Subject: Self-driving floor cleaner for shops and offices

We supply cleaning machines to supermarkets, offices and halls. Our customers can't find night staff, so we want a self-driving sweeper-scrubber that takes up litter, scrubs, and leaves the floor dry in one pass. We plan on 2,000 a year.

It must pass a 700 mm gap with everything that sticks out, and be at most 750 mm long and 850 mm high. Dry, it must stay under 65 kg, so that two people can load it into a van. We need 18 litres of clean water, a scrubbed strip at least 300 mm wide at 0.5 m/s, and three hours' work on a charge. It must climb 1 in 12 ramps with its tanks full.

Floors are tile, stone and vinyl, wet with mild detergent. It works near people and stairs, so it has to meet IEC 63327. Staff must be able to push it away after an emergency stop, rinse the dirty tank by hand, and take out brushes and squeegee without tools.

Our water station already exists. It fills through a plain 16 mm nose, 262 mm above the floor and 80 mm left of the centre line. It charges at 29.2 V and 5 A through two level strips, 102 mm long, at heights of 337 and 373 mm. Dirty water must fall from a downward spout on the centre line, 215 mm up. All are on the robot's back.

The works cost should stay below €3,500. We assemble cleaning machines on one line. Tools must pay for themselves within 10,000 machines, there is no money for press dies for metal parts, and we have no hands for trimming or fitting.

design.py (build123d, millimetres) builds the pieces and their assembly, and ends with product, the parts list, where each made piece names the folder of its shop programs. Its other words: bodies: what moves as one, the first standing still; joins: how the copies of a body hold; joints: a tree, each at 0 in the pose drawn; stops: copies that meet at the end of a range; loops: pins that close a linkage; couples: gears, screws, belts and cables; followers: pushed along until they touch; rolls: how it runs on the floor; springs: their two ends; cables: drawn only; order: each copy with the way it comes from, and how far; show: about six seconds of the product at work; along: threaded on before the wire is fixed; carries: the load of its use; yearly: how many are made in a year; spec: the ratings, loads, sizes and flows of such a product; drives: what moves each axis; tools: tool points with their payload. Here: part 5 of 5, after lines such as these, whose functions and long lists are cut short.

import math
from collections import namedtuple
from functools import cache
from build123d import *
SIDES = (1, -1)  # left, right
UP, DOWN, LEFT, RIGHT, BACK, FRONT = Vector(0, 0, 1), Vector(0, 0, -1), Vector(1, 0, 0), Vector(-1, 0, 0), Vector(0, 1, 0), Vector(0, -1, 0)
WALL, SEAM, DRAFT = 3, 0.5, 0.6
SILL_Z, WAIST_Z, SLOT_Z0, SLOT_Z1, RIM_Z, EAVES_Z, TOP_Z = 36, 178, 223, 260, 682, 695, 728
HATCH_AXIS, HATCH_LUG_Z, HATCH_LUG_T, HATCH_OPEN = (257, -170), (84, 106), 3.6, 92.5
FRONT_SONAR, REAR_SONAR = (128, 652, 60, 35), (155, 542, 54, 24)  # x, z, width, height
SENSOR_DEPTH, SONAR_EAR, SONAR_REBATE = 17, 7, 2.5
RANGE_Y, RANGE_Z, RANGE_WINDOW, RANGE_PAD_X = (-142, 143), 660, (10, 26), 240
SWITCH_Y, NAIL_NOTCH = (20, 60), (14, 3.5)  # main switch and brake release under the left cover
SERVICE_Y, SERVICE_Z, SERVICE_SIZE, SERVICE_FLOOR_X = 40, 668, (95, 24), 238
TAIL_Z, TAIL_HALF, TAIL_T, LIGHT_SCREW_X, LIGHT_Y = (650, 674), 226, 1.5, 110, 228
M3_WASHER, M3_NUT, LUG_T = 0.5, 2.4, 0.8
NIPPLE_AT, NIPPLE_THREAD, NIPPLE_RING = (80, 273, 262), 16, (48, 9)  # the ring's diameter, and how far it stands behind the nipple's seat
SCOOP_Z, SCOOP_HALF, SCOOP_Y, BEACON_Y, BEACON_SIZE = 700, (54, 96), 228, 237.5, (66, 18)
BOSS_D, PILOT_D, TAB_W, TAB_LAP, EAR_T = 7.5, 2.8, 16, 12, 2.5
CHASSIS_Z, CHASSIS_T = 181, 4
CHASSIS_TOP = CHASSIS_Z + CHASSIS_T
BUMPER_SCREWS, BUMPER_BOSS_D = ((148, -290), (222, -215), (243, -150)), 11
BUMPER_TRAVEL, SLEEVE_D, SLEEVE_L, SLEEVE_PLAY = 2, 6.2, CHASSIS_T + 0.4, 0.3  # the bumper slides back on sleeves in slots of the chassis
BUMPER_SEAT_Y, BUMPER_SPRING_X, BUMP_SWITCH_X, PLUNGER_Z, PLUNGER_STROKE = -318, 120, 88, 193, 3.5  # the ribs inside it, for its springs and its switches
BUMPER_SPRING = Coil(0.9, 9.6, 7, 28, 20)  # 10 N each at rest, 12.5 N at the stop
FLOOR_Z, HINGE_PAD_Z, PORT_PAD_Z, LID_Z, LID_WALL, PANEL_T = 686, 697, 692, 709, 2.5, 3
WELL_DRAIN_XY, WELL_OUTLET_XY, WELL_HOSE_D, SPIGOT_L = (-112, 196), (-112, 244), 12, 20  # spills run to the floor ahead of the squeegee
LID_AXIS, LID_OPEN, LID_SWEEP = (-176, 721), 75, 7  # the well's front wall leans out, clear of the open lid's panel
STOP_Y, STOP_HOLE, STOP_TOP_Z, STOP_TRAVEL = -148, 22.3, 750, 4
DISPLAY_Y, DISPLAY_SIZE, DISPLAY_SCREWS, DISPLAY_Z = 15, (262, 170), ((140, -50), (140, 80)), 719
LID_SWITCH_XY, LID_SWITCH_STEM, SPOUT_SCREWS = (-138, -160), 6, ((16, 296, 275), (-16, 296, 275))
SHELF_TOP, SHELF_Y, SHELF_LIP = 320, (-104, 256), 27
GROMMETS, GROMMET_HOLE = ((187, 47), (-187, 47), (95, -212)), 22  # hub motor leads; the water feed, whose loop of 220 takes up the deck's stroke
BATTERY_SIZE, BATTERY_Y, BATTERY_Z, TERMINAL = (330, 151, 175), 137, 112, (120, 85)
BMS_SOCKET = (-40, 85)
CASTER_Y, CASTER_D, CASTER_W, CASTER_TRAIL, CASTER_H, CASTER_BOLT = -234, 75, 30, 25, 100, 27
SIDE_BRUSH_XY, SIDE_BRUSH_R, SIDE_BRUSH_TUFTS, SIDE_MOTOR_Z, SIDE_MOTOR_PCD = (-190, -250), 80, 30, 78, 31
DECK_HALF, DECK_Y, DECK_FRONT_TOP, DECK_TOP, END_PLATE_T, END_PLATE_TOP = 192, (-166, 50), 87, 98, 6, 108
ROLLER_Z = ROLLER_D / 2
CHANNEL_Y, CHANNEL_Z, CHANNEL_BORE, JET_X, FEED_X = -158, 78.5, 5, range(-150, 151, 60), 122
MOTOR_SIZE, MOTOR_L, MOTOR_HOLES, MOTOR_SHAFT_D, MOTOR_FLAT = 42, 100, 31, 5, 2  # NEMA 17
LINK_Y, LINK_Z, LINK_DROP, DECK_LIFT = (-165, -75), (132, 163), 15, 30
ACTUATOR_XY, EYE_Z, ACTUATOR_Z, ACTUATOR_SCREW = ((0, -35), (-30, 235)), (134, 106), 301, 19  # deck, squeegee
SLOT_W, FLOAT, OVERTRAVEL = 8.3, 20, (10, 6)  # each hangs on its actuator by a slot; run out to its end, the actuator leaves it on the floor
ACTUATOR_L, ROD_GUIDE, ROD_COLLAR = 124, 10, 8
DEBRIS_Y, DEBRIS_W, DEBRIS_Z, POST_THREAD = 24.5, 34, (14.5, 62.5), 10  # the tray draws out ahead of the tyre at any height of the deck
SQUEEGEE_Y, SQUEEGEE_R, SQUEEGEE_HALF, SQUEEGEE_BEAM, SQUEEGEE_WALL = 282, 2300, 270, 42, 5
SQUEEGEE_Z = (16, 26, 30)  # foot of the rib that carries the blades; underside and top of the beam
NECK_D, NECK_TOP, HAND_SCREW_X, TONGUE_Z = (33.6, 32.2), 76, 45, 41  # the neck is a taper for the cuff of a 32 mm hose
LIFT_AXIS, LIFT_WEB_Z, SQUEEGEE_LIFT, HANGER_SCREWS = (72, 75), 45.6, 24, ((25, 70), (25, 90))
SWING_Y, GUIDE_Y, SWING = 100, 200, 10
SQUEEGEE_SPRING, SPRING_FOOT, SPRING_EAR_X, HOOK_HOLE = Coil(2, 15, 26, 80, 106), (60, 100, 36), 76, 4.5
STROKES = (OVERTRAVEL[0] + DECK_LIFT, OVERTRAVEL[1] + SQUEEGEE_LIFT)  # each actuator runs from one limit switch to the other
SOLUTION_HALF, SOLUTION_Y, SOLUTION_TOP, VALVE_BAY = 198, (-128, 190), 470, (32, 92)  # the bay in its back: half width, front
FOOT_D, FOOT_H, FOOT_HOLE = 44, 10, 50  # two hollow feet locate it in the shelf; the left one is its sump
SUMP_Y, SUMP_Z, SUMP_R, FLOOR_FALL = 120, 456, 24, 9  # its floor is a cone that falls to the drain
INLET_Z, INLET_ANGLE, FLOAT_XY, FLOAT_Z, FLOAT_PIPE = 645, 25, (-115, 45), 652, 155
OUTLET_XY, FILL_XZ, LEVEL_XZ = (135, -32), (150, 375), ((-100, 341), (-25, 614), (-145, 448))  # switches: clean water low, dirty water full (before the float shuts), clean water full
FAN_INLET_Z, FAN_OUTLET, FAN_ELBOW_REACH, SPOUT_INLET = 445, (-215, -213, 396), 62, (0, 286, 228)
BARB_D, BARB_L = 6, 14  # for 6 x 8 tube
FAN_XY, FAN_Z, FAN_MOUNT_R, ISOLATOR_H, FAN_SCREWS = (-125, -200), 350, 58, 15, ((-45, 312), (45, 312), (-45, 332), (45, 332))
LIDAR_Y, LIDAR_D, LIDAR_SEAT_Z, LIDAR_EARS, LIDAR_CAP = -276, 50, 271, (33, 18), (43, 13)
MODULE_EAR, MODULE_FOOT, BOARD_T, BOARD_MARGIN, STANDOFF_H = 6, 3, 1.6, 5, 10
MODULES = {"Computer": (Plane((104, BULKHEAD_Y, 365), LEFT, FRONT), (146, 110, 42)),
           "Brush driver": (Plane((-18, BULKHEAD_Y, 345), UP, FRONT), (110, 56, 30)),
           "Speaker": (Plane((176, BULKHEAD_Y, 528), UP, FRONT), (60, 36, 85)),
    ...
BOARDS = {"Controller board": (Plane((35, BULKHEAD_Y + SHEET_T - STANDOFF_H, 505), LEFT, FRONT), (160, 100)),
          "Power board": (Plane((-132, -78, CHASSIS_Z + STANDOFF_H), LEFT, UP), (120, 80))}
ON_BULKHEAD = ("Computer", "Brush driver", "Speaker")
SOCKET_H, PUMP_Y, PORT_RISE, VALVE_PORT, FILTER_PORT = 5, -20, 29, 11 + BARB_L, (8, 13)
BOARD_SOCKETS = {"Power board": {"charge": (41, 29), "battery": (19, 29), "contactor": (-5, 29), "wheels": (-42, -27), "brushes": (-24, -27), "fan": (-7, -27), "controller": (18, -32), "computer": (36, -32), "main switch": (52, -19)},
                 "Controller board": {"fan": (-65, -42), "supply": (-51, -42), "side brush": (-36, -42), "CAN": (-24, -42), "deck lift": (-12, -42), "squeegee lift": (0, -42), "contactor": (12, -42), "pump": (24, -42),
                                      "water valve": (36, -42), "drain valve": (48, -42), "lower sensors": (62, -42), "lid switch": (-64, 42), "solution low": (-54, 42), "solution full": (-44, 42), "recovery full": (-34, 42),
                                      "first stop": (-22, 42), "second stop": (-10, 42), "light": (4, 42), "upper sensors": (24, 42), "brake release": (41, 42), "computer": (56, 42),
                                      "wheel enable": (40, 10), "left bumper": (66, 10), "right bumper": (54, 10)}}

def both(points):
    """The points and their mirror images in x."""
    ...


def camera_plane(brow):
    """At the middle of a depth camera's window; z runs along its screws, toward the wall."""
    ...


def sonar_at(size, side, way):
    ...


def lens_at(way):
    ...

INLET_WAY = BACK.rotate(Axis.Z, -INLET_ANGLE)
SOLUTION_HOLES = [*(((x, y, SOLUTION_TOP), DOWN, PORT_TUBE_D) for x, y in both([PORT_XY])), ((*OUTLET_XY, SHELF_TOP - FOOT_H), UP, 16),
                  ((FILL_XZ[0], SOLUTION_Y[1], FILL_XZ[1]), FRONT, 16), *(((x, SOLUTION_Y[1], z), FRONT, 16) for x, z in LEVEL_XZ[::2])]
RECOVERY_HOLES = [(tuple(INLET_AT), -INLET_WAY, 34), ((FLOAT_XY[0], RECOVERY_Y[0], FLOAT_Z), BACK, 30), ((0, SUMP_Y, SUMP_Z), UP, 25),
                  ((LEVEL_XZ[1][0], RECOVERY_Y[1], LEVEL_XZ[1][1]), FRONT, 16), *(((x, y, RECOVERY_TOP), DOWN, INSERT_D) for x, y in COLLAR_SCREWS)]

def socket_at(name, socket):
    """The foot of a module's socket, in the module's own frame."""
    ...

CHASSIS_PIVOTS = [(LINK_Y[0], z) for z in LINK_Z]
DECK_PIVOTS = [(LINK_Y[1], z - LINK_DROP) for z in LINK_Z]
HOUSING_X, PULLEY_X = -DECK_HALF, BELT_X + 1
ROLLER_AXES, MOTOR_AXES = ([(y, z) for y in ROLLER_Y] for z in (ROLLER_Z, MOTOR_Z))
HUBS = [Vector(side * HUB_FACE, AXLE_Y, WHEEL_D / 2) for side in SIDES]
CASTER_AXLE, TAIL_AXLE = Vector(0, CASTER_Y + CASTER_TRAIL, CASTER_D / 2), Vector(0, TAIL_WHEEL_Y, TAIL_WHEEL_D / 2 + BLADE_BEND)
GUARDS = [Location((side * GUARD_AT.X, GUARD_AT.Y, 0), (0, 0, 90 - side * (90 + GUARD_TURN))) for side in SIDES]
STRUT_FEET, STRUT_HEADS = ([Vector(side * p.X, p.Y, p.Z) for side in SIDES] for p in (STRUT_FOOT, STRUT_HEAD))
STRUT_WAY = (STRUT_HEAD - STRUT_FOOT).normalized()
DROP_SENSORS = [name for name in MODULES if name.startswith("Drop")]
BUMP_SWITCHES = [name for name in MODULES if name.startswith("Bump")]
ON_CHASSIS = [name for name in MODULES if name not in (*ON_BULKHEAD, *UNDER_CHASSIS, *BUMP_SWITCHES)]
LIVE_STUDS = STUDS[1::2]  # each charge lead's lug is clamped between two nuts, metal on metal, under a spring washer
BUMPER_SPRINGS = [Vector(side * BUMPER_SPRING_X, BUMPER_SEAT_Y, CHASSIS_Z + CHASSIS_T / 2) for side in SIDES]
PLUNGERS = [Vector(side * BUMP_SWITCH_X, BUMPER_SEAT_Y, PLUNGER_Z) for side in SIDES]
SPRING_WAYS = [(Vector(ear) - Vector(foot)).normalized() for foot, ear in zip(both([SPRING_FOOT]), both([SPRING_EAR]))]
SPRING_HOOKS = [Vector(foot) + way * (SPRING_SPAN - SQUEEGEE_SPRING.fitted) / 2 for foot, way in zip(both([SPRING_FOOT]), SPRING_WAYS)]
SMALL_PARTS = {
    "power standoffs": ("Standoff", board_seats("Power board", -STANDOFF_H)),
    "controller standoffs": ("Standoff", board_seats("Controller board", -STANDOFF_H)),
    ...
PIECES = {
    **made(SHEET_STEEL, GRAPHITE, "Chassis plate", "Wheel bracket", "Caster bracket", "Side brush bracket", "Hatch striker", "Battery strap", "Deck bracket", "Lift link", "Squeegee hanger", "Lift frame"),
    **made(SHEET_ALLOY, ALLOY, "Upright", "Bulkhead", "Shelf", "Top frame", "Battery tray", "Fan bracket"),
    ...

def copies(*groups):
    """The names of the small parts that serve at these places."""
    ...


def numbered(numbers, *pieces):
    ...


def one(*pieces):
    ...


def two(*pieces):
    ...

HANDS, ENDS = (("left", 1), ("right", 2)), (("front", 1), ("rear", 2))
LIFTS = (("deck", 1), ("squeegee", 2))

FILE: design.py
BODIES = {
    "frame": one("Chassis plate"),
    **{f"{hand} wheel": numbered([k], "Wheel rotor", "Tyre") for hand, k in HANDS},
    "caster fork": one("Caster fork"),
    "caster wheel": one("Caster wheel"),
    "side brush": one("Side motor shaft", "Side brush"),
    "lower link": ["Lift link-1", *copies("lower link bushes")],
    "upper link": ["Lift link-2", *copies("upper link bushes")],
    "deck": [*one("Deck hood", "Drive plate", "Idler plate", "Belt cover", "Deck bracket", "Feed barb"), *two("Bearing housing", "Idler stub", "Roller motor", "Belt", "Shaft seal"),
             *numbered(range(1, 5), "Bearing outer ring"), *numbered((5, 6), "Bearing inner ring"),
             *copies("housings", "roller motors", "motor washers", "belt cover", "deck bracket", "drive plate", "idler stubs", "idler plate", "channel plugs", "deck pins", "deck clips", "deck eye pin", "deck eye clip", "hood nuts")],
    **{f"{end} roller": [*numbered([k], "Roller brush", "Drive shaft", "Spacer", "Roller pulley", "Set screw M4x6"), *numbered((k, k + 2), "Bearing inner ring"), f"Bearing outer ring-{k + 4}"] for end, k in ENDS},
    **{f"{end} motor": [*numbered([k], "Roller motor rotor", "Motor pulley"), f"Set screw M4x6-{k + 2}"] for end, k in ENDS},
    "debris tray": one("Debris tray"),
    **{f"{lift} {half}": one(f"{lift.title()} {half}") for lift, _ in LIFTS for half in ("actuator", "rod")},
    "bumper": [*one("Bumper", "Depth camera"), *copies("bumper camera", "bumper", "bumper sleeves")],
    **{f"{hand} plunger": [f"Bump plunger-{k}"] for hand, k in HANDS},
    "lift frame": ["Lift frame-1", *copies("lift frame bushes", "squeegee eye pin", "squeegee eye clip")],
    "squeegee": [*one("Squeegee tongue", "Squeegee body", "Front blade", "Rear blade", "Front strap", "Rear strap", "Tail fork"), *two("Tip guard"),
                 *copies("tail wheel", "tail nuts", "blades", "tip guards", "squeegee", "swing screws", "swing nuts", "swing washers")],
    **{f"{hand} guard roller": [f"Guard roller-{k}"] for hand, k in HANDS},
    "tail wheel": one("Tail wheel"),
    "lid": [*one("Lid tray", "Lid panel", "Display", "Lid handle", "Stop barrel", "Stop contacts", "Hinge leaf"), "Magnet-3", *numbered((3, 4), "Strut bracket"), *copies("display", "under the lid")],
    "stop button": one("Stop button"),
    **{f"{hand} strut": [f"Strut tube-{k}"] for hand, k in HANDS},
    **{f"{hand} strut rod": [f"Strut rod-{k}"] for hand, k in HANDS},
    **{f"{hand} service cover": [f"Service cover-{k}"] for hand, k in HANDS},
    **{f"{hand} hatch": [f"{hand.title()} hatch-1", f"Magnet-{k}"] for hand, k in HANDS}}


def joined_to(holder, kind, *names):
    return [[name, holder, kind] for name in names]


CLINCHED = {"Chassis plate-1": ("power standoffs", "chassis nuts", "foot nuts"), "Caster bracket-1": ("caster nuts",), "Battery tray-1": ("tray nuts",), "Deck hood-1": ("hood nuts",),
            "Shelf-1": ("shelf studs", "shelf nuts"), "Bulkhead-1": ("controller standoffs", "bulkhead nuts"), "Fan bracket-1": ("isolator nuts",), "Top frame-1": ("pillar nuts", "cover nuts"),
            **{f"Upright-{k}": (f"upright nuts {k}",) for k in (1, 2)}}

JOINS = [
    *(join for sheet, groups in CLINCHED.items() for join in joined_to(sheet, "press", *copies(*groups))),  # self-clinching: the sheet flows into an undercut
    *joined_to("Chassis plate-1", "snap", *copies("grommets"), "Well outlet-1"),
    *joined_to("Top frame-1", "snap", *copies("frame grommet")),
    *joined_to("Top rim-1", "snap", *copies("port grommets")),
    ["Battery pad-1", "Battery strap-1", "glue"],
    # Bushes and shaft seals are sold oversize and drawn as fitted; the housings' bearings are a push fit, shut in by the drive plate; the contact studs are clinched
    *joined_to("Lift link-1", "press", *copies("lower link bushes")),
    *joined_to("Lift link-2", "press", *copies("upper link bushes")),
    *joined_to("Lift frame-1", "press", *copies("lift frame bushes")),
    *(join for k in (1, 2) for join in (*joined_to(f"Bearing housing-{k}", "press", f"Shaft seal-{k}", *numbered((k, k + 2), "Bearing outer ring")),
                                        *joined_to(f"Drive shaft-{k}", "press", *numbered((k, k + 2), "Bearing inner ring")),
                                        [f"Bearing outer ring-{k + 4}", f"Roller brush-{k}", "press"],
                                        [f"Port cap-{k}", f"Fill tube-{k}", "press"],
                                        *joined_to(f"Contact strip-{k}", "press", *numbered((2 * k - 1, 2 * k), "Contact stud")))),
    ["Side brush-1", "Side motor shaft-1", "magnet"],
    *joined_to("Solution tank-1", "weld", *two("Fill tube"), *one("Tank outlet", "Fill elbow")),  # spin-welded, like the next
    *joined_to("Recovery tank-1", "weld", *one("Inlet elbow", "Fan elbow")),
    *joined_to("Recovery tank-1", "press", *copies("inserts")),  # melted in
    *joined_to("Recovery tank-1", "snap", "Drain valve-1", "Level sensor-2"),
    *joined_to("Solution tank-1", "snap", *numbered((1, 3), "Level sensor")),
    ["Float valve-1", "Fan elbow-1", "press"],
    ["Demister-1", "Float valve-1", "press"],
    ["Exhaust duct-1", "Suction fan-1", "press"],
    ["Solution tank-1", "Shelf-1", "rests"],
    ["Basket-1", "Tank collar-1", "rests"],
    ["Cover gasket-1", "Tank cover-1", "glue"],
    ["Cover gasket-1", "Tank collar-1", "rests"],
    *(join for hand, k in HANDS for join in ([f"Magnet-{k}", f"{hand.title()} hatch-1", "glue"],
                                             *joined_to(f"{hand.title()} band-1", "glue", *numbered((2 * k - 1, 2 * k), "Range sensor")))),
    *joined_to("Left band-1", "snap", *one("Main switch", "Release switch")),
    ["Service socket-1", "Right band-1", "snap"],
    ["Tail lens-1", "Rear band-1", "glue"],
    *joined_to("Top rim-1", "glue", *one("Dock sensor", "Lid switch", "Tank gasket")),
    *joined_to("Lid tray-1", "glue", "Lid panel-1", "Magnet-3"),  # the panel lies on removable tape, and is lifted to change the display
    ["Lid handle-1", "Lid panel-1", "glue"]]


def joint(name, kind, on, moves, point, axis, **words):
    return {"name": name, "type": kind, "on": on, "moves": moves, "at": list(point), "axis": list(axis), **words}


def turning(name, on, point, axis, **words):
    return joint(name, "hinge", on, name, point, axis, **words)


def loop(first, second, point):
    return {"between": [first, second], "at": list(point), "axis": list(LEFT)}


def stop(name, value, first, second):
    return {"joint": name, "at": value, "between": [first, second]}


def actuator_parts(lift):
    return one(f"{lift.title()} actuator", f"{lift.title()} rod")


def spring(copy, first, start, second, end):
    return {"copy": copy, "from": [first, list(start)], "to": [second, list(end)]}


def drive(name, fixed, moving, rated, peak, speed, brake):
    return {"joint": name, "by": [fixed, moving], "rated": rated, "peak": peak, "speed": speed, "brake": brake}


JOINTS = [
    *(turning(f"{hand} wheel", "frame", HUBS[k - 1], LEFT) for hand, k in HANDS),
    turning("caster fork", "frame", (0, CASTER_Y, CASTER_H - 12), UP),
    turning("caster wheel", "caster fork", CASTER_AXLE, LEFT),
    turning("side brush", "frame", (*SIDE_BRUSH_XY, SIDE_MOTOR_Z), UP),
    *(turning(f"{level} link", "frame", (0, *pivot), LEFT) for level, pivot in zip(("lower", "upper"), CHASSIS_PIVOTS)),
    turning("deck", "lower link", (0, *DECK_PIVOTS[0]), LEFT),
    *(turning(f"{end} roller", "deck", (HOUSING_X, *ROLLER_AXES[k - 1]), LEFT) for end, k in ENDS),
    *(turning(f"{end} motor", "deck", (HOUSING_X, *MOTOR_AXES[k - 1]), LEFT) for end, k in ENDS),
    joint("debris tray", "slide", "deck", "debris tray", (0, DEBRIS_Y, ROLLER_Z), LEFT, range=[0, 2 * DECK_HALF + 20], comes_out=True, after={"left hatch": 90}),
    *(turning(f"{lift} actuator", "frame", (*ACTUATOR_XY[k - 1], ACTUATOR_Z), LEFT) for lift, k in LIFTS),
    *(joint(f"{lift} lift", "slide", f"{lift} actuator", f"{lift} rod", (*ACTUATOR_XY[k - 1], ACTUATOR_Z - ACTUATOR_L + ROD_GUIDE / 2), UP, range=[0, STROKES[k - 1] - OVERTRAVEL[k - 1]]) for lift, k in LIFTS),
    turning("lift frame", "frame", (0, *LIFT_AXIS), LEFT),
    joint("squeegee swing", "hinge", "lift frame", "squeegee", (0, SWING_Y, LIFT_WEB_Z), UP, range=[-SWING, SWING]),
    *(turning(f"{hand} guard roller", "squeegee", GUARDS[k - 1].position + UP * SQUEEGEE_Z[2], UP) for hand, k in HANDS),
    turning("tail wheel", "squeegee", TAIL_AXLE, LEFT),
    joint("bumper", "slide", "frame", "bumper", (0, BUMPER_SCREWS[1][1], CHASSIS_TOP), BACK, range=[0, BUMPER_TRAVEL]),
    *(joint(f"{hand} plunger", "slide", "frame", f"{hand} plunger", PLUNGERS[k - 1], BACK, range=[0, PLUNGER_STROKE]) for hand, k in HANDS),
    turning("lid", "frame", (0, *LID_AXIS), LEFT, range=[0, LID_OPEN], holds_by=one("Hinge base", "Hinge leaf")),
    *(turning(f"{hand} strut", "frame", STRUT_FEET[k - 1], LEFT) for hand, k in HANDS),
    *(joint(f"{hand} strut rod", "slide", f"{hand} strut", f"{hand} strut rod", STRUT_FEET[k - 1] + STRUT_WAY * 100, STRUT_WAY) for hand, k in HANDS),
    joint("stop button", "slide", "lid", "stop button", (0, STOP_Y, TOP_Z), DOWN, range=[0, STOP_TRAVEL], holds_by=one("Stop button", "Stop barrel")),
    *(joint(f"{hand} service cover", "slide", "frame", f"{hand} service cover", (SIDES[k - 1] * (SERVICE_FLOOR_X + 5), SERVICE_Y, SERVICE_Z), LEFT * SIDES[k - 1], range=[0, 20], comes_out=True,
            holds_by=[f"Service cover-{k}", f"{hand.title()} band-1"]) for hand, k in HANDS),
    *(turning(f"{hand} hatch", "frame", (*both([HATCH_AXIS])[k - 1], HATCH_LUG_Z[0]), DOWN * SIDES[k - 1], range=[0, HATCH_OPEN], holds_by=numbered([k], "Magnet", "Hatch striker")) for hand, k in HANDS)]

# In work each actuator runs out to its lower limit switch, its pin goes down its slot, and the rollers bear on the floor by the deck's weight, the blades by weight and springs.
# That last run moves the rod alone, which a loop can't show, so the lifts' ranges begin with the tools on the floor.
LOOPS = [loop("upper link", "deck", (0, *DECK_PIVOTS[1])), loop("deck rod", "deck", (*ACTUATOR_XY[0], EYE_Z[0])), loop("squeegee rod", "lift frame", (*ACTUATOR_XY[1], EYE_Z[1])),
         *(loop(f"{hand} strut rod", "lid", STRUT_HEADS[k - 1]) for hand, k in HANDS)]

STOPS = [*(stop("squeegee swing", k * SWING, "Shoulder screw-2", "Lift frame-1") for k in SIDES),
         stop("lid", 0, *one("Lid tray", "Top rim")), stop("lid", LID_OPEN, *one("Strut rod", "Strut tube")),
         *(stop("stop button", value, *one("Stop button", "Stop barrel")) for value in (0, STOP_TRAVEL)),
         *(stop(f"{hand} service cover", 0, f"Service cover-{k}", f"{hand.title()} band-1") for hand, k in HANDS),
         stop("bumper", 0, *one("Bumper sleeve", "Chassis plate")), stop("bumper", BUMPER_TRAVEL, *one("Bumper", "Chassis plate")),
         *(stop(f"{hand} plunger", value, f"Bump plunger-{k}", other) for hand, k in HANDS for value, other in ((0, "Bumper-1"), (PLUNGER_STROKE, f"Bump switch-{k}"))),
         stop("debris tray", 0, *one("Debris tray", "Drive plate")),
         *(stop(f"{hand} hatch", 0, *numbered([k], "Magnet", "Hatch striker")) for hand, k in HANDS),
         *(stop(f"{hand} hatch", HATCH_OPEN, f"{hand.title()} hatch-1", "Bumper-1") for hand, k in HANDS)]

SPRINGS = [*(spring(f"Bumper spring-{k}", "bumper", seat, "frame", seat + BACK * BUMPER_SPRING.fitted) for k, seat in enumerate(BUMPER_SPRINGS, 1)),
           *(spring(f"Squeegee spring-{k}", "frame", hook, "squeegee", hook + way * SQUEEGEE_SPRING.fitted) for k, (hook, way) in enumerate(zip(SPRING_HOOKS, SPRING_WAYS), 1))]

DRIVES = [*(drive(f"{hand} wheel", *numbered([k], "Wheel stator", "Wheel rotor"), 6.5, 13, 800, True) for hand, k in HANDS),
          *(drive(f"{end} roller", *numbered([k], "Roller motor", "Roller motor rotor"), 0.9, 1.8, 4200, False) for end, k in ENDS),
          drive("side brush", *one("Side motor", "Side motor shaft"), 0.6, 1.5, 780, False),
          *(drive(f"{lift} lift", *actuator_parts(lift), 300, 450, 10, True) for lift, _ in LIFTS)]  # no brake, but a screw that locks itself


def put(way, travel, *names):
    return {"put": list(names), "from": list(way), "travel": travel}


def fit(*groups, way=(0, 0, 1), travel=22):
    """Steps that put small parts in along their own axes."""
    ways = {}
    for group in groups:
        for name, place in zip(copies(group), SMALL_PARTS[group][1]):
            out = Plane(place).from_local_coords(way) - place.position
            ways.setdefault(tuple(round(v, 5) for v in out), []).append(name)
    return [put(out, travel, *names) for out, names in ways.items()]


def clip(*groups):
    return fit(*groups, way=(-1, 0, 0), travel=12)


def press_in(*groups):
    return fit(*groups, way=(0, 0, -1), travel=12)


def thread_in(path, *names):
    """Several straight moves, from the place outward."""
    return {"put": list(names), "path": [list(move) for move in path]}


def bench(name, way, travel, first, *steps):
    """A group that is built aside and then put in; with a list for travel, these moves come before the one along way."""
    *moves, last = travel if isinstance(travel, list) else [travel]
    return [{"group": name, "steps": [{"put": list(first)}, *steps]}, thread_in([*moves, Vector(way) * last], "@" + name)]


def clinched(sheet, way, travel, *steps):
    """A sheet that gets its nuts on the press, and is then put in."""
    return bench(sheet.lower(), way, travel, [sheet], *fit(*CLINCHED[sheet], travel=6), *steps)


def bearing(k):
    return numbered([k], "Bearing inner ring", "Bearing outer ring")


def roller_drive(k):
    return [*bench(f"spindle {k}", LEFT, 30, [f"Bearing housing-{k}"], put(LEFT, 10, f"Shaft seal-{k}"), put(RIGHT, 20, *bearing(k + 2)), put(RIGHT, 12, *bearing(k)), put(LEFT, 60, f"Drive shaft-{k}")),
            put(LEFT, 32, *numbered([k], "Roller motor", "Roller motor rotor"))]


DECK_STEPS = [
    *fit("hood nuts", travel=6), *fit("channel plugs"), put(UP, 10, "Feed barb-1"), put(UP, 20, "Deck bracket-1"), *fit("deck bracket"), put(RIGHT, 20, "Drive plate-1"), *fit("drive plate"),
    *roller_drive(1), *roller_drive(2), *fit("motor washers", travel=6), *fit("housings", "roller motors"), put(RIGHT, 32, *two("Spacer")), put(RIGHT, 25, *two("Roller pulley", "Motor pulley")), *fit("pulleys", travel=10),
    *({"put": [name], "in_place": "wound"} for name in two("Belt")), put(RIGHT, 30, "Belt cover-1"), *fit("belt cover", travel=38),  # each belt slides on with its small pulley
    *(step for k in (1, 2) for step in bench(f"roller {k}", LEFT, 2 * DECK_HALF, [f"Roller brush-{k}"], put(LEFT, 12, *bearing(k + 4)))),
    *bench("idler end", LEFT, 20, one("Idler plate"), put(RIGHT, 10, *two("Idler stub")), *fit("idler stubs")), *fit("idler plate")]

CHASSIS_STEPS = [
    {"put": one("Chassis plate")}, *press_in("power standoffs"), *fit("chassis nuts", "foot nuts", travel=6), *fit("grommets", travel=8), put(UP, 14, "Well outlet-1"), put(DOWN, 20, *two("Hatch post")), *fit("hatch posts"),
    *clinched("Caster bracket-1", DOWN, 20), *fit("caster bracket"), put(DOWN, 20, *one("Caster plate", "Caster fork", "Caster wheel")), *fit("caster"),
    *bench("side drive", DOWN, 20, one("Side brush bracket"), put(UP, 40, *one("Side motor", "Side motor shaft")), *fit("side motor")), *fit("side brush bracket"),
    put(DOWN, 20, *DROP_SENSORS, "Water filter-1"), *fit("drop sensors", "filter"),
    *bench("strap", UP, 20, one("Battery strap"), put(DOWN, 20, "Battery pad-1")), *fit("battery strap"),
    put(UP, 20, *one(*ON_CHASSIS, "Power board")), *fit("chassis modules", "power board"), *clinched("Upright-1", UP, 20), *clinched("Upright-2", UP, 20), *fit("uprights"),
    *(step for side, k in zip(SIDES, (1, 2)) for step in bench(f"wheel bracket-{k}", DOWN, 40, [f"Wheel bracket-{k}"], put(LEFT * side, 20, *numbered([k], "Wheel stator", "Wheel rotor", "Tyre")), put(RIGHT * side, 16, f"Axle nut-{k}"))),
    *fit("wheel brackets"),
    *clinched("Battery tray-1", DOWN, 240, put(DOWN, 20, "Squeegee hanger-1"), *fit("hanger"), put(UP, 90, "Battery-1")), *fit("battery tray"),
    *bench("upper link", DOWN, [BACK * 15, 200], ["Lift link-2"], *fit("upper link bushes", travel=6)), *bench("lower link", DOWN, [BACK * 15, 200], ["Lift link-1"], *fit("lower link bushes", travel=6)),
    *fit("chassis pins", travel=104), *clip("chassis clips"), *bench("deck", DOWN, 120, one("Deck hood"), *DECK_STEPS), *fit("deck pins", travel=104), *clip("deck clips"),
    *bench("lift frame", DOWN, 60, one("Squeegee tongue"), put(DOWN, 20, *one("Tail fork", "Tail wheel")), *fit("tail wheel", "swing washers"), put(UP, 20, "Lift frame-1"), *fit("swing screws"), *fit("tail nuts", "swing nuts", travel=10), *fit("lift frame bushes", travel=6)),
    *fit("hanger pin", travel=104), *clip("hanger clip"), {"put": two("Squeegee spring"), "in_place": "threaded"}]

FRAME_STEPS = [
    *bench("shelf", UP, 500, one("Shelf"), *fit("shelf studs", way=(0, 0, -1), travel=14), *fit("shelf nuts", travel=6), put(DOWN, 20, *two("Actuator bracket")), *fit("actuator brackets", travel=8), *(put(DOWN, 30, *actuator_parts(lift)) for lift, _ in LIFTS), thread_in([LEFT * 45, DOWN * 220], *copies("actuator pins")), *clip("actuator clips")),
    *fit("shelf"), *fit("deck eye pin", "squeegee eye pin", travel=104), *clip("deck eye clip", "squeegee eye clip"),
    *bench("bulkhead", FRONT, [UP * 4, 220], one("Bulkhead"), *press_in("controller standoffs"), *fit("bulkhead nuts", travel=6), *clinched("Fan bracket-1", FRONT, 20),
           put(FRONT, 20, *one("Controller board", *ON_BULKHEAD)), *fit("controller board", "fan bracket", "bulkhead modules", "isolators"),
           put(UP, 60, "Suction fan-1"), *fit("fan"), put(RIGHT, 22, "Exhaust duct-1")), *fit("bulkhead"),
    *bench("solution tank", UP, 320, one("Solution tank"), put(DOWN, 10, "Tank outlet-1"), put(BACK, 54, "Fill elbow-1", *numbered((1, 3), "Level sensor")), put(UP, 20, *two("Fill tube"))),
    *clinched("Top frame-1", UP, 120), *fit("top frame"), *fit("frame grommet", travel=8),
    *bench("recovery tank", UP, 330, one("Recovery tank"), put(FRONT, 36, "Fan elbow-1"), put(INLET_WAY, 40, "Inlet elbow-1"), *fit("inserts", travel=8), put(DOWN, 12, "Drain valve-1"), put(BACK, 54, "Level sensor-2"),
           thread_in([BACK * 62, RIGHT * FLOAT_XY[0], UP * 140], "Float valve-1"), thread_in([DOWN * 60, RIGHT * FLOAT_XY[0], UP * 200], "Demister-1")),  # finished and leak-tested before it goes in
    *fit("pillars", travel=12)]

COVER_STEPS = [
    *(put(UP, 20, *numbered([k], "Bump switch", "Bump plunger")) for k in (1, 2)), *fit("bump switches"),
    *bench("front", FRONT, 230, one("Front shell"), *bench("hood", BACK, 60, one("Lidar hood"), put(UP, 50, "Lidar-1"), *fit("lidar")), *fit("hood ears")), *fit("front shell", "hood posts"),
    put(LEFT, 50, "Left panel-1"), put(RIGHT, 50, "Right panel-1"), *fit("side panels"),
    *bench("back", BACK, 150, one("Rear shell"), put(FRONT, 30, *two("Rear sonar"), "Camera-2"), put(FRONT, 40, "Drain spout-1"), *fit("rear sensors"), put(BACK, 30, "Fill nipple-1"), put(FRONT, 26, "Nipple nut-1"),
           *bench("contacts", BACK, 14, two("Contact strip"), *press_in("studs")), *(step for group in ("stud washers", "stud nuts", "lugs", "lug washers", "lug nuts") for step in fit(group, travel=10))), *fit("rear shell"),
    *bench("visor", FRONT, 150, one("Visor"), put(BACK, 30, *two("Front sonar"), "Camera-1"), put(BACK, 40, "Depth camera-2"), *fit("visor sensors")), *fit("visor"),
    put(FRONT, 22, *two("Bumper spring")), *bench("bumper", FRONT, 230, one("Bumper"), put(DOWN, 40, "Depth camera-1"), *fit("bumper camera")), *press_in("bumper sleeves"), *fit("bumper"),
    thread_in([DOWN * 5.5, BACK * 420], "Skirt-1"), *fit("skirt"), thread_in([FRONT * 10, DOWN * 200], *two("Hatch striker")), *fit("strikers"), put(LEFT, 2 * DECK_HALF + 100, "Debris tray-1"),
    *(step for (hand, k), side in zip(HANDS, SIDES) for step in bench(f"{hand} hatch", LEFT * side, [DOWN * 32, 50], [f"{hand.title()} hatch-1"], put(RIGHT * side, 6, f"Magnet-{k}"))), *clip("hatch clips"),
    *bench("squeegee", DOWN, 90, one("Squeegee body"), put(FRONT, 10, "Front blade-1"), put(FRONT, 10, "Front strap-1"), put(BACK, 10, "Rear blade-1"), put(BACK, 10, "Rear strap-1"), *fit("blades"),
           put(UP, 14, *two("Guard roller")), put(UP, 14, *two("Tip guard")), *fit("tip guards", travel=30)), *fit("squeegee", travel=18)]

TOP_STEPS = [
    *bench("crown", (0, 0.042, 1), 120, one("Top rim"), *bench("rear band", DOWN, 20, one("Rear band"), put(BACK, 60, "Tail lens-1"), put(FRONT, 14, "Light bar-1"), *fit("light bar")),
           *(step for (hand, k), side, units in zip(HANDS, SIDES, (one("Main switch", "Release switch"), one("Service socket")))
             for step in bench(f"{hand} band", DOWN, 20, [f"{hand.title()} band-1"], put(RIGHT * side, 10, *numbered((2 * k - 1, 2 * k), "Range sensor")), put(LEFT * side, 30, *units), put(LEFT * side, 12, f"Service cover-{k}"))),
           *fit("bands"), put(UP, 30, *one("Dock sensor", "Lid switch")), put(DOWN, 90, "Tank gasket-1")),
    *fit("rim"), *fit("port grommets", travel=10), put(UP, 60, "Tank collar-1"), *fit("collar"), put(UP, 130, "Basket-1"), *bench("tank cover", UP, 50, one("Tank cover"), put(DOWN, 10, "Cover gasket-1")), put(UP, 50, *two("Port cap")),
    *bench("lid", UP, 50, one("Lid tray"), put(DOWN, 20, *one("Hinge base", "Hinge leaf")), *(put(DOWN, 20, *numbered([k], "Strut tube", "Strut rod"), *numbered((k, k + 2), "Strut bracket")) for k in (1, 2)),
           *fit("under the lid"), put(UP, 20, "Display-1", "Magnet-3"), *fit("display")), *fit("in the well", travel=50),
    *bench("lid panel", UP, 40, one("Lid panel"), put(UP, 20, "Lid handle-1"), put(UP, 20, *one("Stop barrel", "Stop button")), put(DOWN, 16, "Stop contacts-1")),
    put(DOWN, 24, "Side brush-1")]

def plug(name, socket, shift=0):
    """Where a cable leaves a socket, and the way out."""
    if name in BOARDS:
        plane, (x, y) = BOARDS[name][0], BOARD_SOCKETS[name][socket]
        return plane.from_local_coords((x + shift, y, BOARD_T + SOCKET_H)), plane.z_dir
    plane = MODULES[name][0]
    return plane.from_local_coords(socket_at(name, socket) + UP * SOCKET_H), plane.z_dir


def lead(name, point, way):
    """Where a lead or tube leaves a module, given in the module's own frame."""
    plane = MODULES[name][0]
    return plane.from_local_coords(point), plane.from_local_coords(way) - plane.origin


def barb(hole, reach, drop):
    return Vector(hole[0]) - hole[1] * reach + DOWN * drop, DOWN


def sonar_lead(size, side, way, k):
    return sonar_at(size, side, way) + Vector(side * k * 14, -way * (SENSOR_DEPTH + EAR_T), 0), FRONT * way


def range_lead(side, n, k):
    return (side * (RANGE_PAD_X - 4.5), RANGE_Y[n] + k * (RANGE_WINDOW[0] + 5) / 2, RANGE_Z), BACK * k


def drop_lead(n, side):
    return lead(DROP_SENSORS[n], (-10, side * 4, 12), RIGHT)


def switch_lead(k):
    return (SERVICE_FLOOR_X - 14, SWITCH_Y[k], SERVICE_Z - 2.4), DOWN


def lug_lead(stud):
    return Vector(stud) + FRONT * (WALL + M3_WASHER + M3_NUT + 2.6) + RIGHT * 18, RIGHT


def depth_lead(brow):
    plane = camera_plane(brow)
    return plane.from_local_coords((28, 16, -11)), BACK


POWER, CONTROL, FAN_FOOT = "Power board", "Controller board", FAN_Z + ISOLATOR_H - 50
RED, WIRE, DATA, HOSE, TUBE = "red rubber", "black rubber", "grey rubber", "#303034 rubber", "#cfe3ee plastic"

# Each run: diameter, finish, its two ends with the way out of each, and the body of its last end if that moves
RUNS = {
    "suction hose": (32, HOSE, barb(RECOVERY_HOLES[0], 21, 40), ((0, SQUEEGEE_Y, NECK_TOP), UP), "squeegee"),
    "fan hose": (25, HOSE, barb(RECOVERY_HOLES[1], FAN_ELBOW_REACH, 35), ((*FAN_XY, FAN_INLET_Z), UP)),
    "drain hose": (19, HOSE, ((0, SUMP_Y + 45, SUMP_Z - 22), BACK), (SPOUT_INLET, FRONT)),
    "well hose": (WELL_HOSE_D, HOSE, ((*WELL_DRAIN_XY, FLOOR_Z - WALL - SPIGOT_L), DOWN), ((*WELL_OUTLET_XY, CHASSIS_TOP + SPIGOT_L), UP)),
    "fill tube": (8, TUBE, barb(SOLUTION_HOLES[3], 22, 22), (Vector(NIPPLE_AT) + FRONT * 24, FRONT)),
    "filter inlet": (8, TUBE, ((*OUTLET_XY, SHELF_TOP - FOOT_H - 8 - BARB_L), DOWN), lead("Water filter", (-FILTER_PORT[0], -18 - BARB_L, FILTER_PORT[1]), FRONT)),
    "pump inlet": (8, TUBE, lead("Water filter", (FILTER_PORT[0], -18 - BARB_L, FILTER_PORT[1]), FRONT), lead("Pump", (0, PUMP_Y, PORT_RISE + 26 + BARB_L), UP)),
    "pump outlet": (8, TUBE, lead("Pump", (0, -38 - BARB_L, PORT_RISE), FRONT), lead("Water valve", (0, VALVE_PORT, PORT_RISE), BACK)),
    "deck feed": (8, TUBE, lead("Water valve", (0, -VALVE_PORT, PORT_RISE), FRONT), ((FEED_X, CHANNEL_Y, DECK_FRONT_TOP + 14), UP), "deck"),
    "battery plus": (6, RED, ((TERMINAL[0], TERMINAL[1] - 7, BATTERY_Z + BATTERY_SIZE[2] + 5), FRONT), plug("Fuse holder", "in")),
    "fused plus": (6, RED, plug("Fuse holder", "out"), plug(POWER, "battery", -3.6)),
    "battery minus": (6, WIRE, ((-TERMINAL[0], TERMINAL[1] - 7, BATTERY_Z + BATTERY_SIZE[2] + 5), FRONT), plug(POWER, "battery", 3.6)),
    "contactor poles": (9, RED, plug(POWER, "contactor"), plug("Contactor", "poles")),
    "wheel supply": (7, RED, plug(POWER, "wheels"), plug("Wheel driver", "supply")),
    "brush supply": (6, RED, plug(POWER, "brushes"), plug("Brush driver", "supply")),
    "fan supply": (6, RED, plug(POWER, "fan"), ((FAN_XY[0] + 10, FAN_XY[1], FAN_FOOT), DOWN)),
    "left hub motor": (7, WIRE, plug("Wheel driver", "left motor"), (HUBS[0] + RIGHT * 16, RIGHT)),
    "right hub motor": (7, WIRE, plug("Wheel driver", "right motor"), (HUBS[1] + LEFT * 16, LEFT)),
    "front roller motor": (6, WIRE, plug("Brush driver", "front motor"), ((HOUSING_X + MOTOR_L, *MOTOR_AXES[0]), LEFT), "deck"),
    "rear roller motor": (6, WIRE, plug("Brush driver", "rear motor"), ((HOUSING_X + MOTOR_L, *MOTOR_AXES[1]), LEFT), "deck"),
    "controller supply": (6, WIRE, plug(POWER, "controller"), plug(CONTROL, "supply")),
    "computer supply": (5, WIRE, plug(POWER, "computer"), plug("Computer", "supply")),
    "charge plus": (4, RED, plug(POWER, "charge", -2.5), lug_lead(LIVE_STUDS[1])),
    "charge minus": (4, WIRE, plug(POWER, "charge", 2.5), lug_lead(LIVE_STUDS[0])),
    "main switch": (4, WIRE, plug(POWER, "main switch"), switch_lead(0)),
    "brake release": (4, WIRE, plug(CONTROL, "brake release"), switch_lead(1)),
    **{f"{channel} stop": (4, RED, plug(CONTROL, f"{channel} stop"), ((x, STOP_Y, TOP_Z - 25), DOWN), "lid") for channel, x in (("first", -4), ("second", 4))},
    "wheel enable": (4, RED, plug(CONTROL, "wheel enable"), plug("Wheel driver", "enable")),
    **{f"{hand} bumper": (3, WIRE, plug(CONTROL, f"{hand} bumper"), lead(BUMP_SWITCHES[k - 1], (0, 8, 9), BACK)) for hand, k in HANDS},
    "display": (4, DATA, plug("Computer", "display"), ((0, DISPLAY_Y - DISPLAY_SIZE[1] / 2, DISPLAY_Z), FRONT), "lid"),
    "contactor coil": (4, WIRE, plug(CONTROL, "contactor"), plug("Contactor", "coil")),
    "brush CAN": (4, DATA, plug(CONTROL, "CAN"), plug("Brush driver", "CAN in")),
    "wheel CAN": (4, DATA, plug("Brush driver", "CAN out"), plug("Wheel driver", "CAN in")),
    "battery CAN": (4, DATA, plug("Wheel driver", "CAN out"), ((BMS_SOCKET[0], BMS_SOCKET[1] - 7, BATTERY_Z + BATTERY_SIZE[2] + 5), FRONT)),
    "fan speed": (3, DATA, plug(CONTROL, "fan"), ((FAN_XY[0] + 10, FAN_XY[1] - 14, FAN_FOOT), DOWN)),
    "deck actuator": (4, WIRE, plug(CONTROL, "deck lift"), ((ACTUATOR_XY[0][0] + 19, ACTUATOR_XY[0][1], ACTUATOR_Z - 34), LEFT), "deck actuator"),
    "squeegee actuator": (4, WIRE, plug(CONTROL, "squeegee lift"), ((ACTUATOR_XY[1][0] - 47, ACTUATOR_XY[1][1], ACTUATOR_Z - 34), RIGHT), "squeegee actuator"),
    "side motor": (4, WIRE, plug(CONTROL, "side brush"), ((SIDE_BRUSH_XY[0], SIDE_BRUSH_XY[1] + 17.5, SIDE_MOTOR_Z + 72), BACK)),
    "pump": (4, WIRE, plug(CONTROL, "pump"), lead("Pump", (0, 36, PORT_RISE + 20), UP)),
    "water valve": (4, WIRE, plug(CONTROL, "water valve"), lead("Water valve", (0, 0, PORT_RISE + 33), UP)),
    "drain valve": (4, WIRE, plug(CONTROL, "drain valve"), ((0, SUMP_Y + 22, SUMP_Z - 62), BACK)),
    **{name: (3, DATA, plug(CONTROL, name), (Vector(hole[0]) + BACK * 12, BACK)) for name, hole in (("solution low", SOLUTION_HOLES[4]), ("solution full", SOLUTION_HOLES[5]), ("recovery full", RECOVERY_HOLES[3]))},
    "lid switch": (4, DATA, plug(CONTROL, "lid switch"), ((*LID_SWITCH_XY, FLOOR_Z - WALL - 3), DOWN)),
    "light bar": (3, WIRE, plug(CONTROL, "light"), ((-80, LIGHT_Y - EAR_T, sum(TAIL_Z) / 2), FRONT)),
    "lower bus 1": (4, DATA, plug(CONTROL, "lower sensors"), drop_lead(0, -1)),
    **{f"lower bus {n + 1}": (4, DATA, drop_lead(n - 1, 1), drop_lead(n, -1)) for n in range(1, len(DROP_SENSORS))},
    "upper bus 1": (4, DATA, plug(CONTROL, "upper sensors"), sonar_lead(FRONT_SONAR, 1, -1, -1)),
    "upper bus 2": (4, DATA, sonar_lead(FRONT_SONAR, 1, -1, 1), range_lead(1, 0, -1)),
    "upper bus 3": (4, DATA, range_lead(1, 0, 1), range_lead(1, 1, -1)),
    "upper bus 4": (4, DATA, range_lead(1, 1, 1), sonar_lead(REAR_SONAR, 1, 1, 1)),
    "upper bus 5": (4, DATA, sonar_lead(REAR_SONAR, 1, 1, -1), ((15, BEACON_Y, SCOOP_Z - 8), DOWN)),
    "upper bus 6": (4, DATA, ((-15, BEACON_Y, SCOOP_Z - 8), DOWN), sonar_lead(REAR_SONAR, -1, 1, -1)),
    "upper bus 7": (4, DATA, sonar_lead(REAR_SONAR, -1, 1, 1), range_lead(-1, 1, 1)),
    "upper bus 8": (4, DATA, range_lead(-1, 1, -1), range_lead(-1, 0, 1)),
    "upper bus 9": (4, DATA, range_lead(-1, 0, -1), sonar_lead(FRONT_SONAR, -1, -1, 1)),
    "controller link": (4, DATA, plug("Computer", "controller"), plug(CONTROL, "computer")),
    "lidar": (4, DATA, plug("Computer", "lidar"), ((0, LIDAR_Y + LIDAR_D / 2 + 3, LIDAR_SEAT_Z + 13), BACK)),
    "low depth camera": (4, DATA, plug("Computer", "low depth"), depth_lead(False), "bumper"),
    "high depth camera": (4, DATA, plug("Computer", "high depth"), depth_lead(True)),
    "camera": (4, DATA, plug("Computer", "camera"), (lens_at(-1) + BACK * (SENSOR_DEPTH + EAR_T + 8), BACK)),
    "rear camera": (4, DATA, plug("Computer", "rear camera"), (lens_at(1) + Vector(0, -SENSOR_DEPTH - EAR_T - 4, 14), UP)),
    "service socket": (4, DATA, plug("Computer", "service"), ((17 - SERVICE_FLOOR_X, SERVICE_Y, SERVICE_Z), LEFT)),
    "speaker": (3, WIRE, plug("Computer", "speaker"), plug("Speaker", "in"))}

# The points that each run passes on its way
WAYS = {
    "suction hose": ((118, 203, 499), (50, 222, 326), (16, 250, 184)),
    "drain hose": ((9, 233, 375), (11, 232, 345), (10, 223, 310), (7, 223, 283)),
    "well hose": ((-112, 211, 398),),
    "fill tube": ((96, 211, 295),),
    "filter inlet": ((155, -88, 217), (156, -89, 206)),
    "pump inlet": ((162, -74, 189), (159, -75, 210), (174, -60, 262), (150, -33, 289)),
    "deck feed": ((105, -182, 220), (97, -208, 203), (*GROMMETS[2], CHASSIS_Z + CHASSIS_T / 2)),
    "fused plus": ((171, -15, 236), (122, -49, 234)),
    "battery minus": ((-100, 41, 286),),
    "contactor poles": ((-136, -43, 221), (-103, 47, 278), (-46, 44, 279)),
    "wheel supply": ((-119, -7, 261),),
    "brush supply": ((-118, -159, 240), (-96, -185, 256)),
    "fan supply": ((-135, -114, 222),),
    "left hub motor": ((186, 53, 157), (141, 70, 92)),
    "right hub motor": ((-152, 13, 290), (-200, 101, 260), (-189, 45, 182), (-174, 53, 132), (-141, 66, 95)),
    "front roller motor": ((-94, -169, 190), (-64, -141, 161)),
    "rear roller motor": ((-68, -204, 261), (-52, -120, 184)),
    "controller supply": ((-86, -130, 253), (-74, -141, 285), (-57, -160, 365), (-48, -172, 398), (-25, -178, 446)),
    "computer supply": ((-81, -132, 244), (-25, -173, 293)),
    "charge plus": ((-89, 120, 310), (-95, 203, 307), (-93, 232, 332)),
    "charge minus": ((-80, 52, 300), (-88, 88, 311), (-97, 174, 308), (-90, 219, 320)),
    "main switch": ((-80, -129, 270), (-63, -166, 345), (-28, -188, 446), (33, -204, 487), (93, -205, 576), (141, -186, 617), (226, -83, 621), (223, 0, 639)),
    "brake release": ((95, -190, 571), (150, -175, 625), (231, -90, 640), (230, 35, 628)),
    "first stop": ((20, -218, 553),),
    "second stop": ((27, -217, 551),),
    "wheel enable": ((87, -174, 489), (4, -182, 409), (-95, -122, 273)),
    "left bumper": ((84, -197, 479), (84, -216, 224)),
    "right bumper": ((41, -195, 476), (-22, -196, 284)),
    "display": ((117, -271, 385), (31, -212, 552), (8, -140, 686), (-1, -123, 716)),
    "contactor coil": ((38, -171, 448), (27, -174, 421), (22, -171, 399), (16, -130, 262), (19, -90, 263), (22, -62, 268), (23, -28, 272), (16, -3, 272), (3, 27, 259)),
    "brush CAN": ((-14, -188, 442),),
    "wheel CAN": ((-56, -195, 325), (-94, -138, 282), (-96, -44, 286)),
    "battery CAN": ((-72, 27, 281),),
    "fan speed": ((-29, -171, 437), (-58, -186, 355), (-92, -208, 297)),
    "deck actuator": ((25, -164, 384), (25, -146, 322), (26, -142, 270)),
    "squeegee actuator": ((33, -166, 454), (22, -162, 404), (4, -173, 381), (-35, -176, 355), (-84, -128, 282), (-84, -68, 281), (-75, 75, 298), (-91, 145, 296), (-102, 196, 300)),
    "side motor": ((-37, -187, 406), (-50, -187, 360), (-92, -194, 272), (-114, -200, 223)),
    "pump": ((63, -167, 455), (77, -187, 315)),
    "water valve": ((86, -199, 410), (94, -182, 309)),
    "drain valve": ((180, -170, 465), (218, 70, 472), (197, 92, 486), (85, 186, 482)),
    "solution low": ((-62, -172, 347), (-92, -151, 297), (-95, -6, 300), (-105, 107, 299), (-104, 220, 317)),
    "solution full": ((-12, -168, 528), (-28, -186, 348), (-90, -146, 290), (-86, -81, 290), (-68, 27, 291), (-69, 32, 296), (-115, 198, 313)),
    "recovery full": ((-58, -200, 595), (-103, -171, 612), (-162, -162, 612), (-221, 91, 612), (-99, 214, 615)),
    "lid switch": ((-46, -172, 550),),
    "light bar": ((-54, -188, 565), (-125, -169, 583), (-159, -166, 615), (-219, -13, 624), (-158, 193, 636)),
    "lower bus 1": ((156, -180, 268), (148, -182, 210)),
    "lower bus 3": ((66, -228, 136), (51, -275, 129), (-52, -276, 155), (-51, -268, 148), (-61, -226, 146)),
    "lower bus 5": ((-175, -169, 129), (-220, -160, 126), (-233, -2, 166), (-189, 66, 154), (-176, 227, 170), (-168, 251, 167), (-112, 254, 158)),
    "lower bus 6": ((-29, 220, 162),),
    "upper bus 2": ((175, -220, 655),),
    "upper bus 3": ((237, -106, 659), (229, 63, 658)),
    "upper bus 4": ((225, 206, 622),),
    "upper bus 5": ((164, 210, 555), (172, 231, 580), (101, 247, 587), (31, 215, 661)),
    "upper bus 6": ((-16, 218, 663), (-18, 239, 613)),
    "upper bus 7": ((-210, 206, 555),),
    "upper bus 8": ((-228, 80, 657), (-236, -68, 659)),
    "upper bus 9": ((-228, -178, 660),),
    "controller link": ((96, -190, 411),),
    "lidar": ((65, -195, 409),),
    "low depth camera": ((48, -274, 344), (45, -249, 216)),
    "high depth camera": ((88, -208, 445), (88, -190, 555), (82, -221, 597), (32, -255, 666)),
    "camera": ((38, -189, 411),),
    "rear camera": ((148, -198, 413), (165, -202, 418), (196, -170, 435), (213, -129, 461), (214, 28, 478), (190, 154, 491), (166, 180, 491), (97, 188, 484), (32, 229, 580), (16, 234, 579)),
    "service socket": ((150, -198, 417), (78, -202, 451), (-44, -196, 545), (-104, -213, 599), (-156, -185, 636), (-240, -90, 642), (-208, 52, 639), (-205, 46, 655)),
    "speaker": ((162, -202, 425),)}


def cable(name, d, finish, first, last, body="frame"):
    points = [Vector(first[0]), *map(Vector, WAYS.get(name, ())), Vector(last[0])]
    legs = [b - a for a, b in zip(points, points[1:])]
    ways = [Vector(first[1]), *((a.normalized() / a.length + b.normalized() / b.length).normalized() for a, b in zip(legs, legs[1:])), -Vector(last[1])]
    return {"d": d, "finish": finish, "through": [[body if k == len(points) - 1 else "frame", list(p), list(w)] for k, (p, w) in enumerate(zip(points, ways))]}


# Supply rails
#   BAT  25.6 V, 40 A: battery with its own protection and gauge, through the 40 A fuse to the power board; the dock's 29.2 V, 5 A come in by the contact strips, a fuse and two diodes.
#   AUX  25.6 V, 2 A: BAT through a 5 A fuse and the main switch, for the controller and the computer's converter.
#   DRV  25.6 V, 32 A: BAT through the contactor, precharged through 33 ohms.
#   12 V, 3 A: converter on the power board, for the computer, which makes USB 5 V, 1.5 A. 12 V, 0.5 A and 3.3 V, 0.1 A: converters on the controller, for it, the sensors and the light.
# Stop button: two channels, each of which stops the robot alone
#   "first stop" feeds the contactor's coil from AUX, and so cuts every drive; "second stop" feeds the wheel driver's torque enable by "wheel enable", and the brakes fall in.
#   The controller reads both channels and DRV, and will not start again if they disagree or the contactor has welded.
#   The plugs of the stop button and the bumper switches are keyed, and fit no other socket.
# Drives and their leads
#   Hub motors, 6 A and 12 A peak each, with encoders and 4 W spring brakes: wheel driver on DRV (25 A fuse), "left hub motor" and "right hub motor". It holds them to 0.5 m/s, and to 0.4 down ramps.
#   The switch on "brake release" opens the brakes from AUX while it is held, so that the robot can be pushed.
#   Roller motors, 75 W, 3 A and 6 A peak each, with Hall sensors: brush driver on DRV (15 A fuse), "front roller motor" and "rear roller motor".
#   Fan, 10 A: its own driver on DRV (15 A fuse), "fan supply"; the controller sets it by "fan speed", and reads a blocked hose or a shut float from its tacho.
#   Side motor 0.5 A and actuators 0.8 A each: three 1.9 A bridges on the controller, on DRV (5 A fuse). Pump, water valve, drain valve, light bar and contactor coil: its five switches.
# Sensors and their leads
#   Controller: a tilt sensor of its own; an input each for the lid switch, the two bumper switches and the three level switches; six drop sensors on "lower bus"; sonars, range sensors and dock sensor on "upper bus" (12 V and RS-485).
#   Both drivers and the battery's gauge are on CAN.
#   Computer: lidar, two depth cameras, two cameras, display, speaker and service socket.
# The lid's three cables hang in loops under the hinge's hole, which give the 50 mm that its opening takes.
CABLES = [cable(name, *run) for name, run in RUNS.items()]

product = {
    "name": "Self-driving floor sweeper-scrubber",
    "yearly": 2000,
    "pieces": PIECES,
    "bodies": BODIES,
    "joins": JOINS,
    "joints": JOINTS,
    "loops": LOOPS,
    "stops": STOPS,
    "couples": [{"follows": f"{end} motor", "drive": f"{end} roller", "between": numbered([k], "Motor pulley", "Roller pulley"), "belt": f"Belt-{k}"} for end, k in ENDS],
    "followers": [{"joint": f"{hand} plunger", "between": [f"Bump plunger-{k}", "Bumper-1"], "toward": -1} for hand, k in HANDS],
    "springs": SPRINGS,
    "drives": DRIVES,
    "tools": [{"on": "Solution tank-1", "at": [0, sum(SOLUTION_Y) / 2, (SHELF_TOP + SOLUTION_TOP) / 2], "payload_kg": 18}],  # the water
    "rolls": {"along": list(FRONT), "wheels": [["left wheel", "Tyre-1"], ["right wheel", "Tyre-2"], ["caster wheel", "Caster wheel-1"]]},
    "cables": CABLES,
    "order": [*CHASSIS_STEPS, *FRAME_STEPS, *COVER_STEPS, *TOP_STEPS],
    "show": [{"move": {"roll": 500, "front roller": 1440, "rear roller": -1440, "side brush": 1080}, "seconds": 2.5, "steady": True},
             {"move": {"squeegee swing": SWING}, "seconds": 0.5},
             {"move": {"squeegee swing": 0, "deck lift": DECK_LIFT, "squeegee lift": SQUEEGEE_LIFT}, "seconds": 1},
             {"move": {"lid": LID_OPEN, "left hatch": 90}, "seconds": 1.2},
             {"move": {"lid": 0, "left hatch": 0, "deck lift": 0, "squeegee lift": 0}, "seconds": 1.2}],
    "carries": [{"on": one("Solution tank"), "newtons": 180}],
    "spec": {"size": [624, 677, 750], "grams": 50000, "volts": 25.6, "watts": 750, "run_hours": 3,
             "flows": [{"of": "water", "bar": 1, "in": [FEED_X, CHANNEL_Y, DECK_FRONT_TOP + 12], "out": [JET_X[0], CHANNEL_Y, CHANNEL_Z - CHANNEL_BORE + 1], "bore": 1}]}}
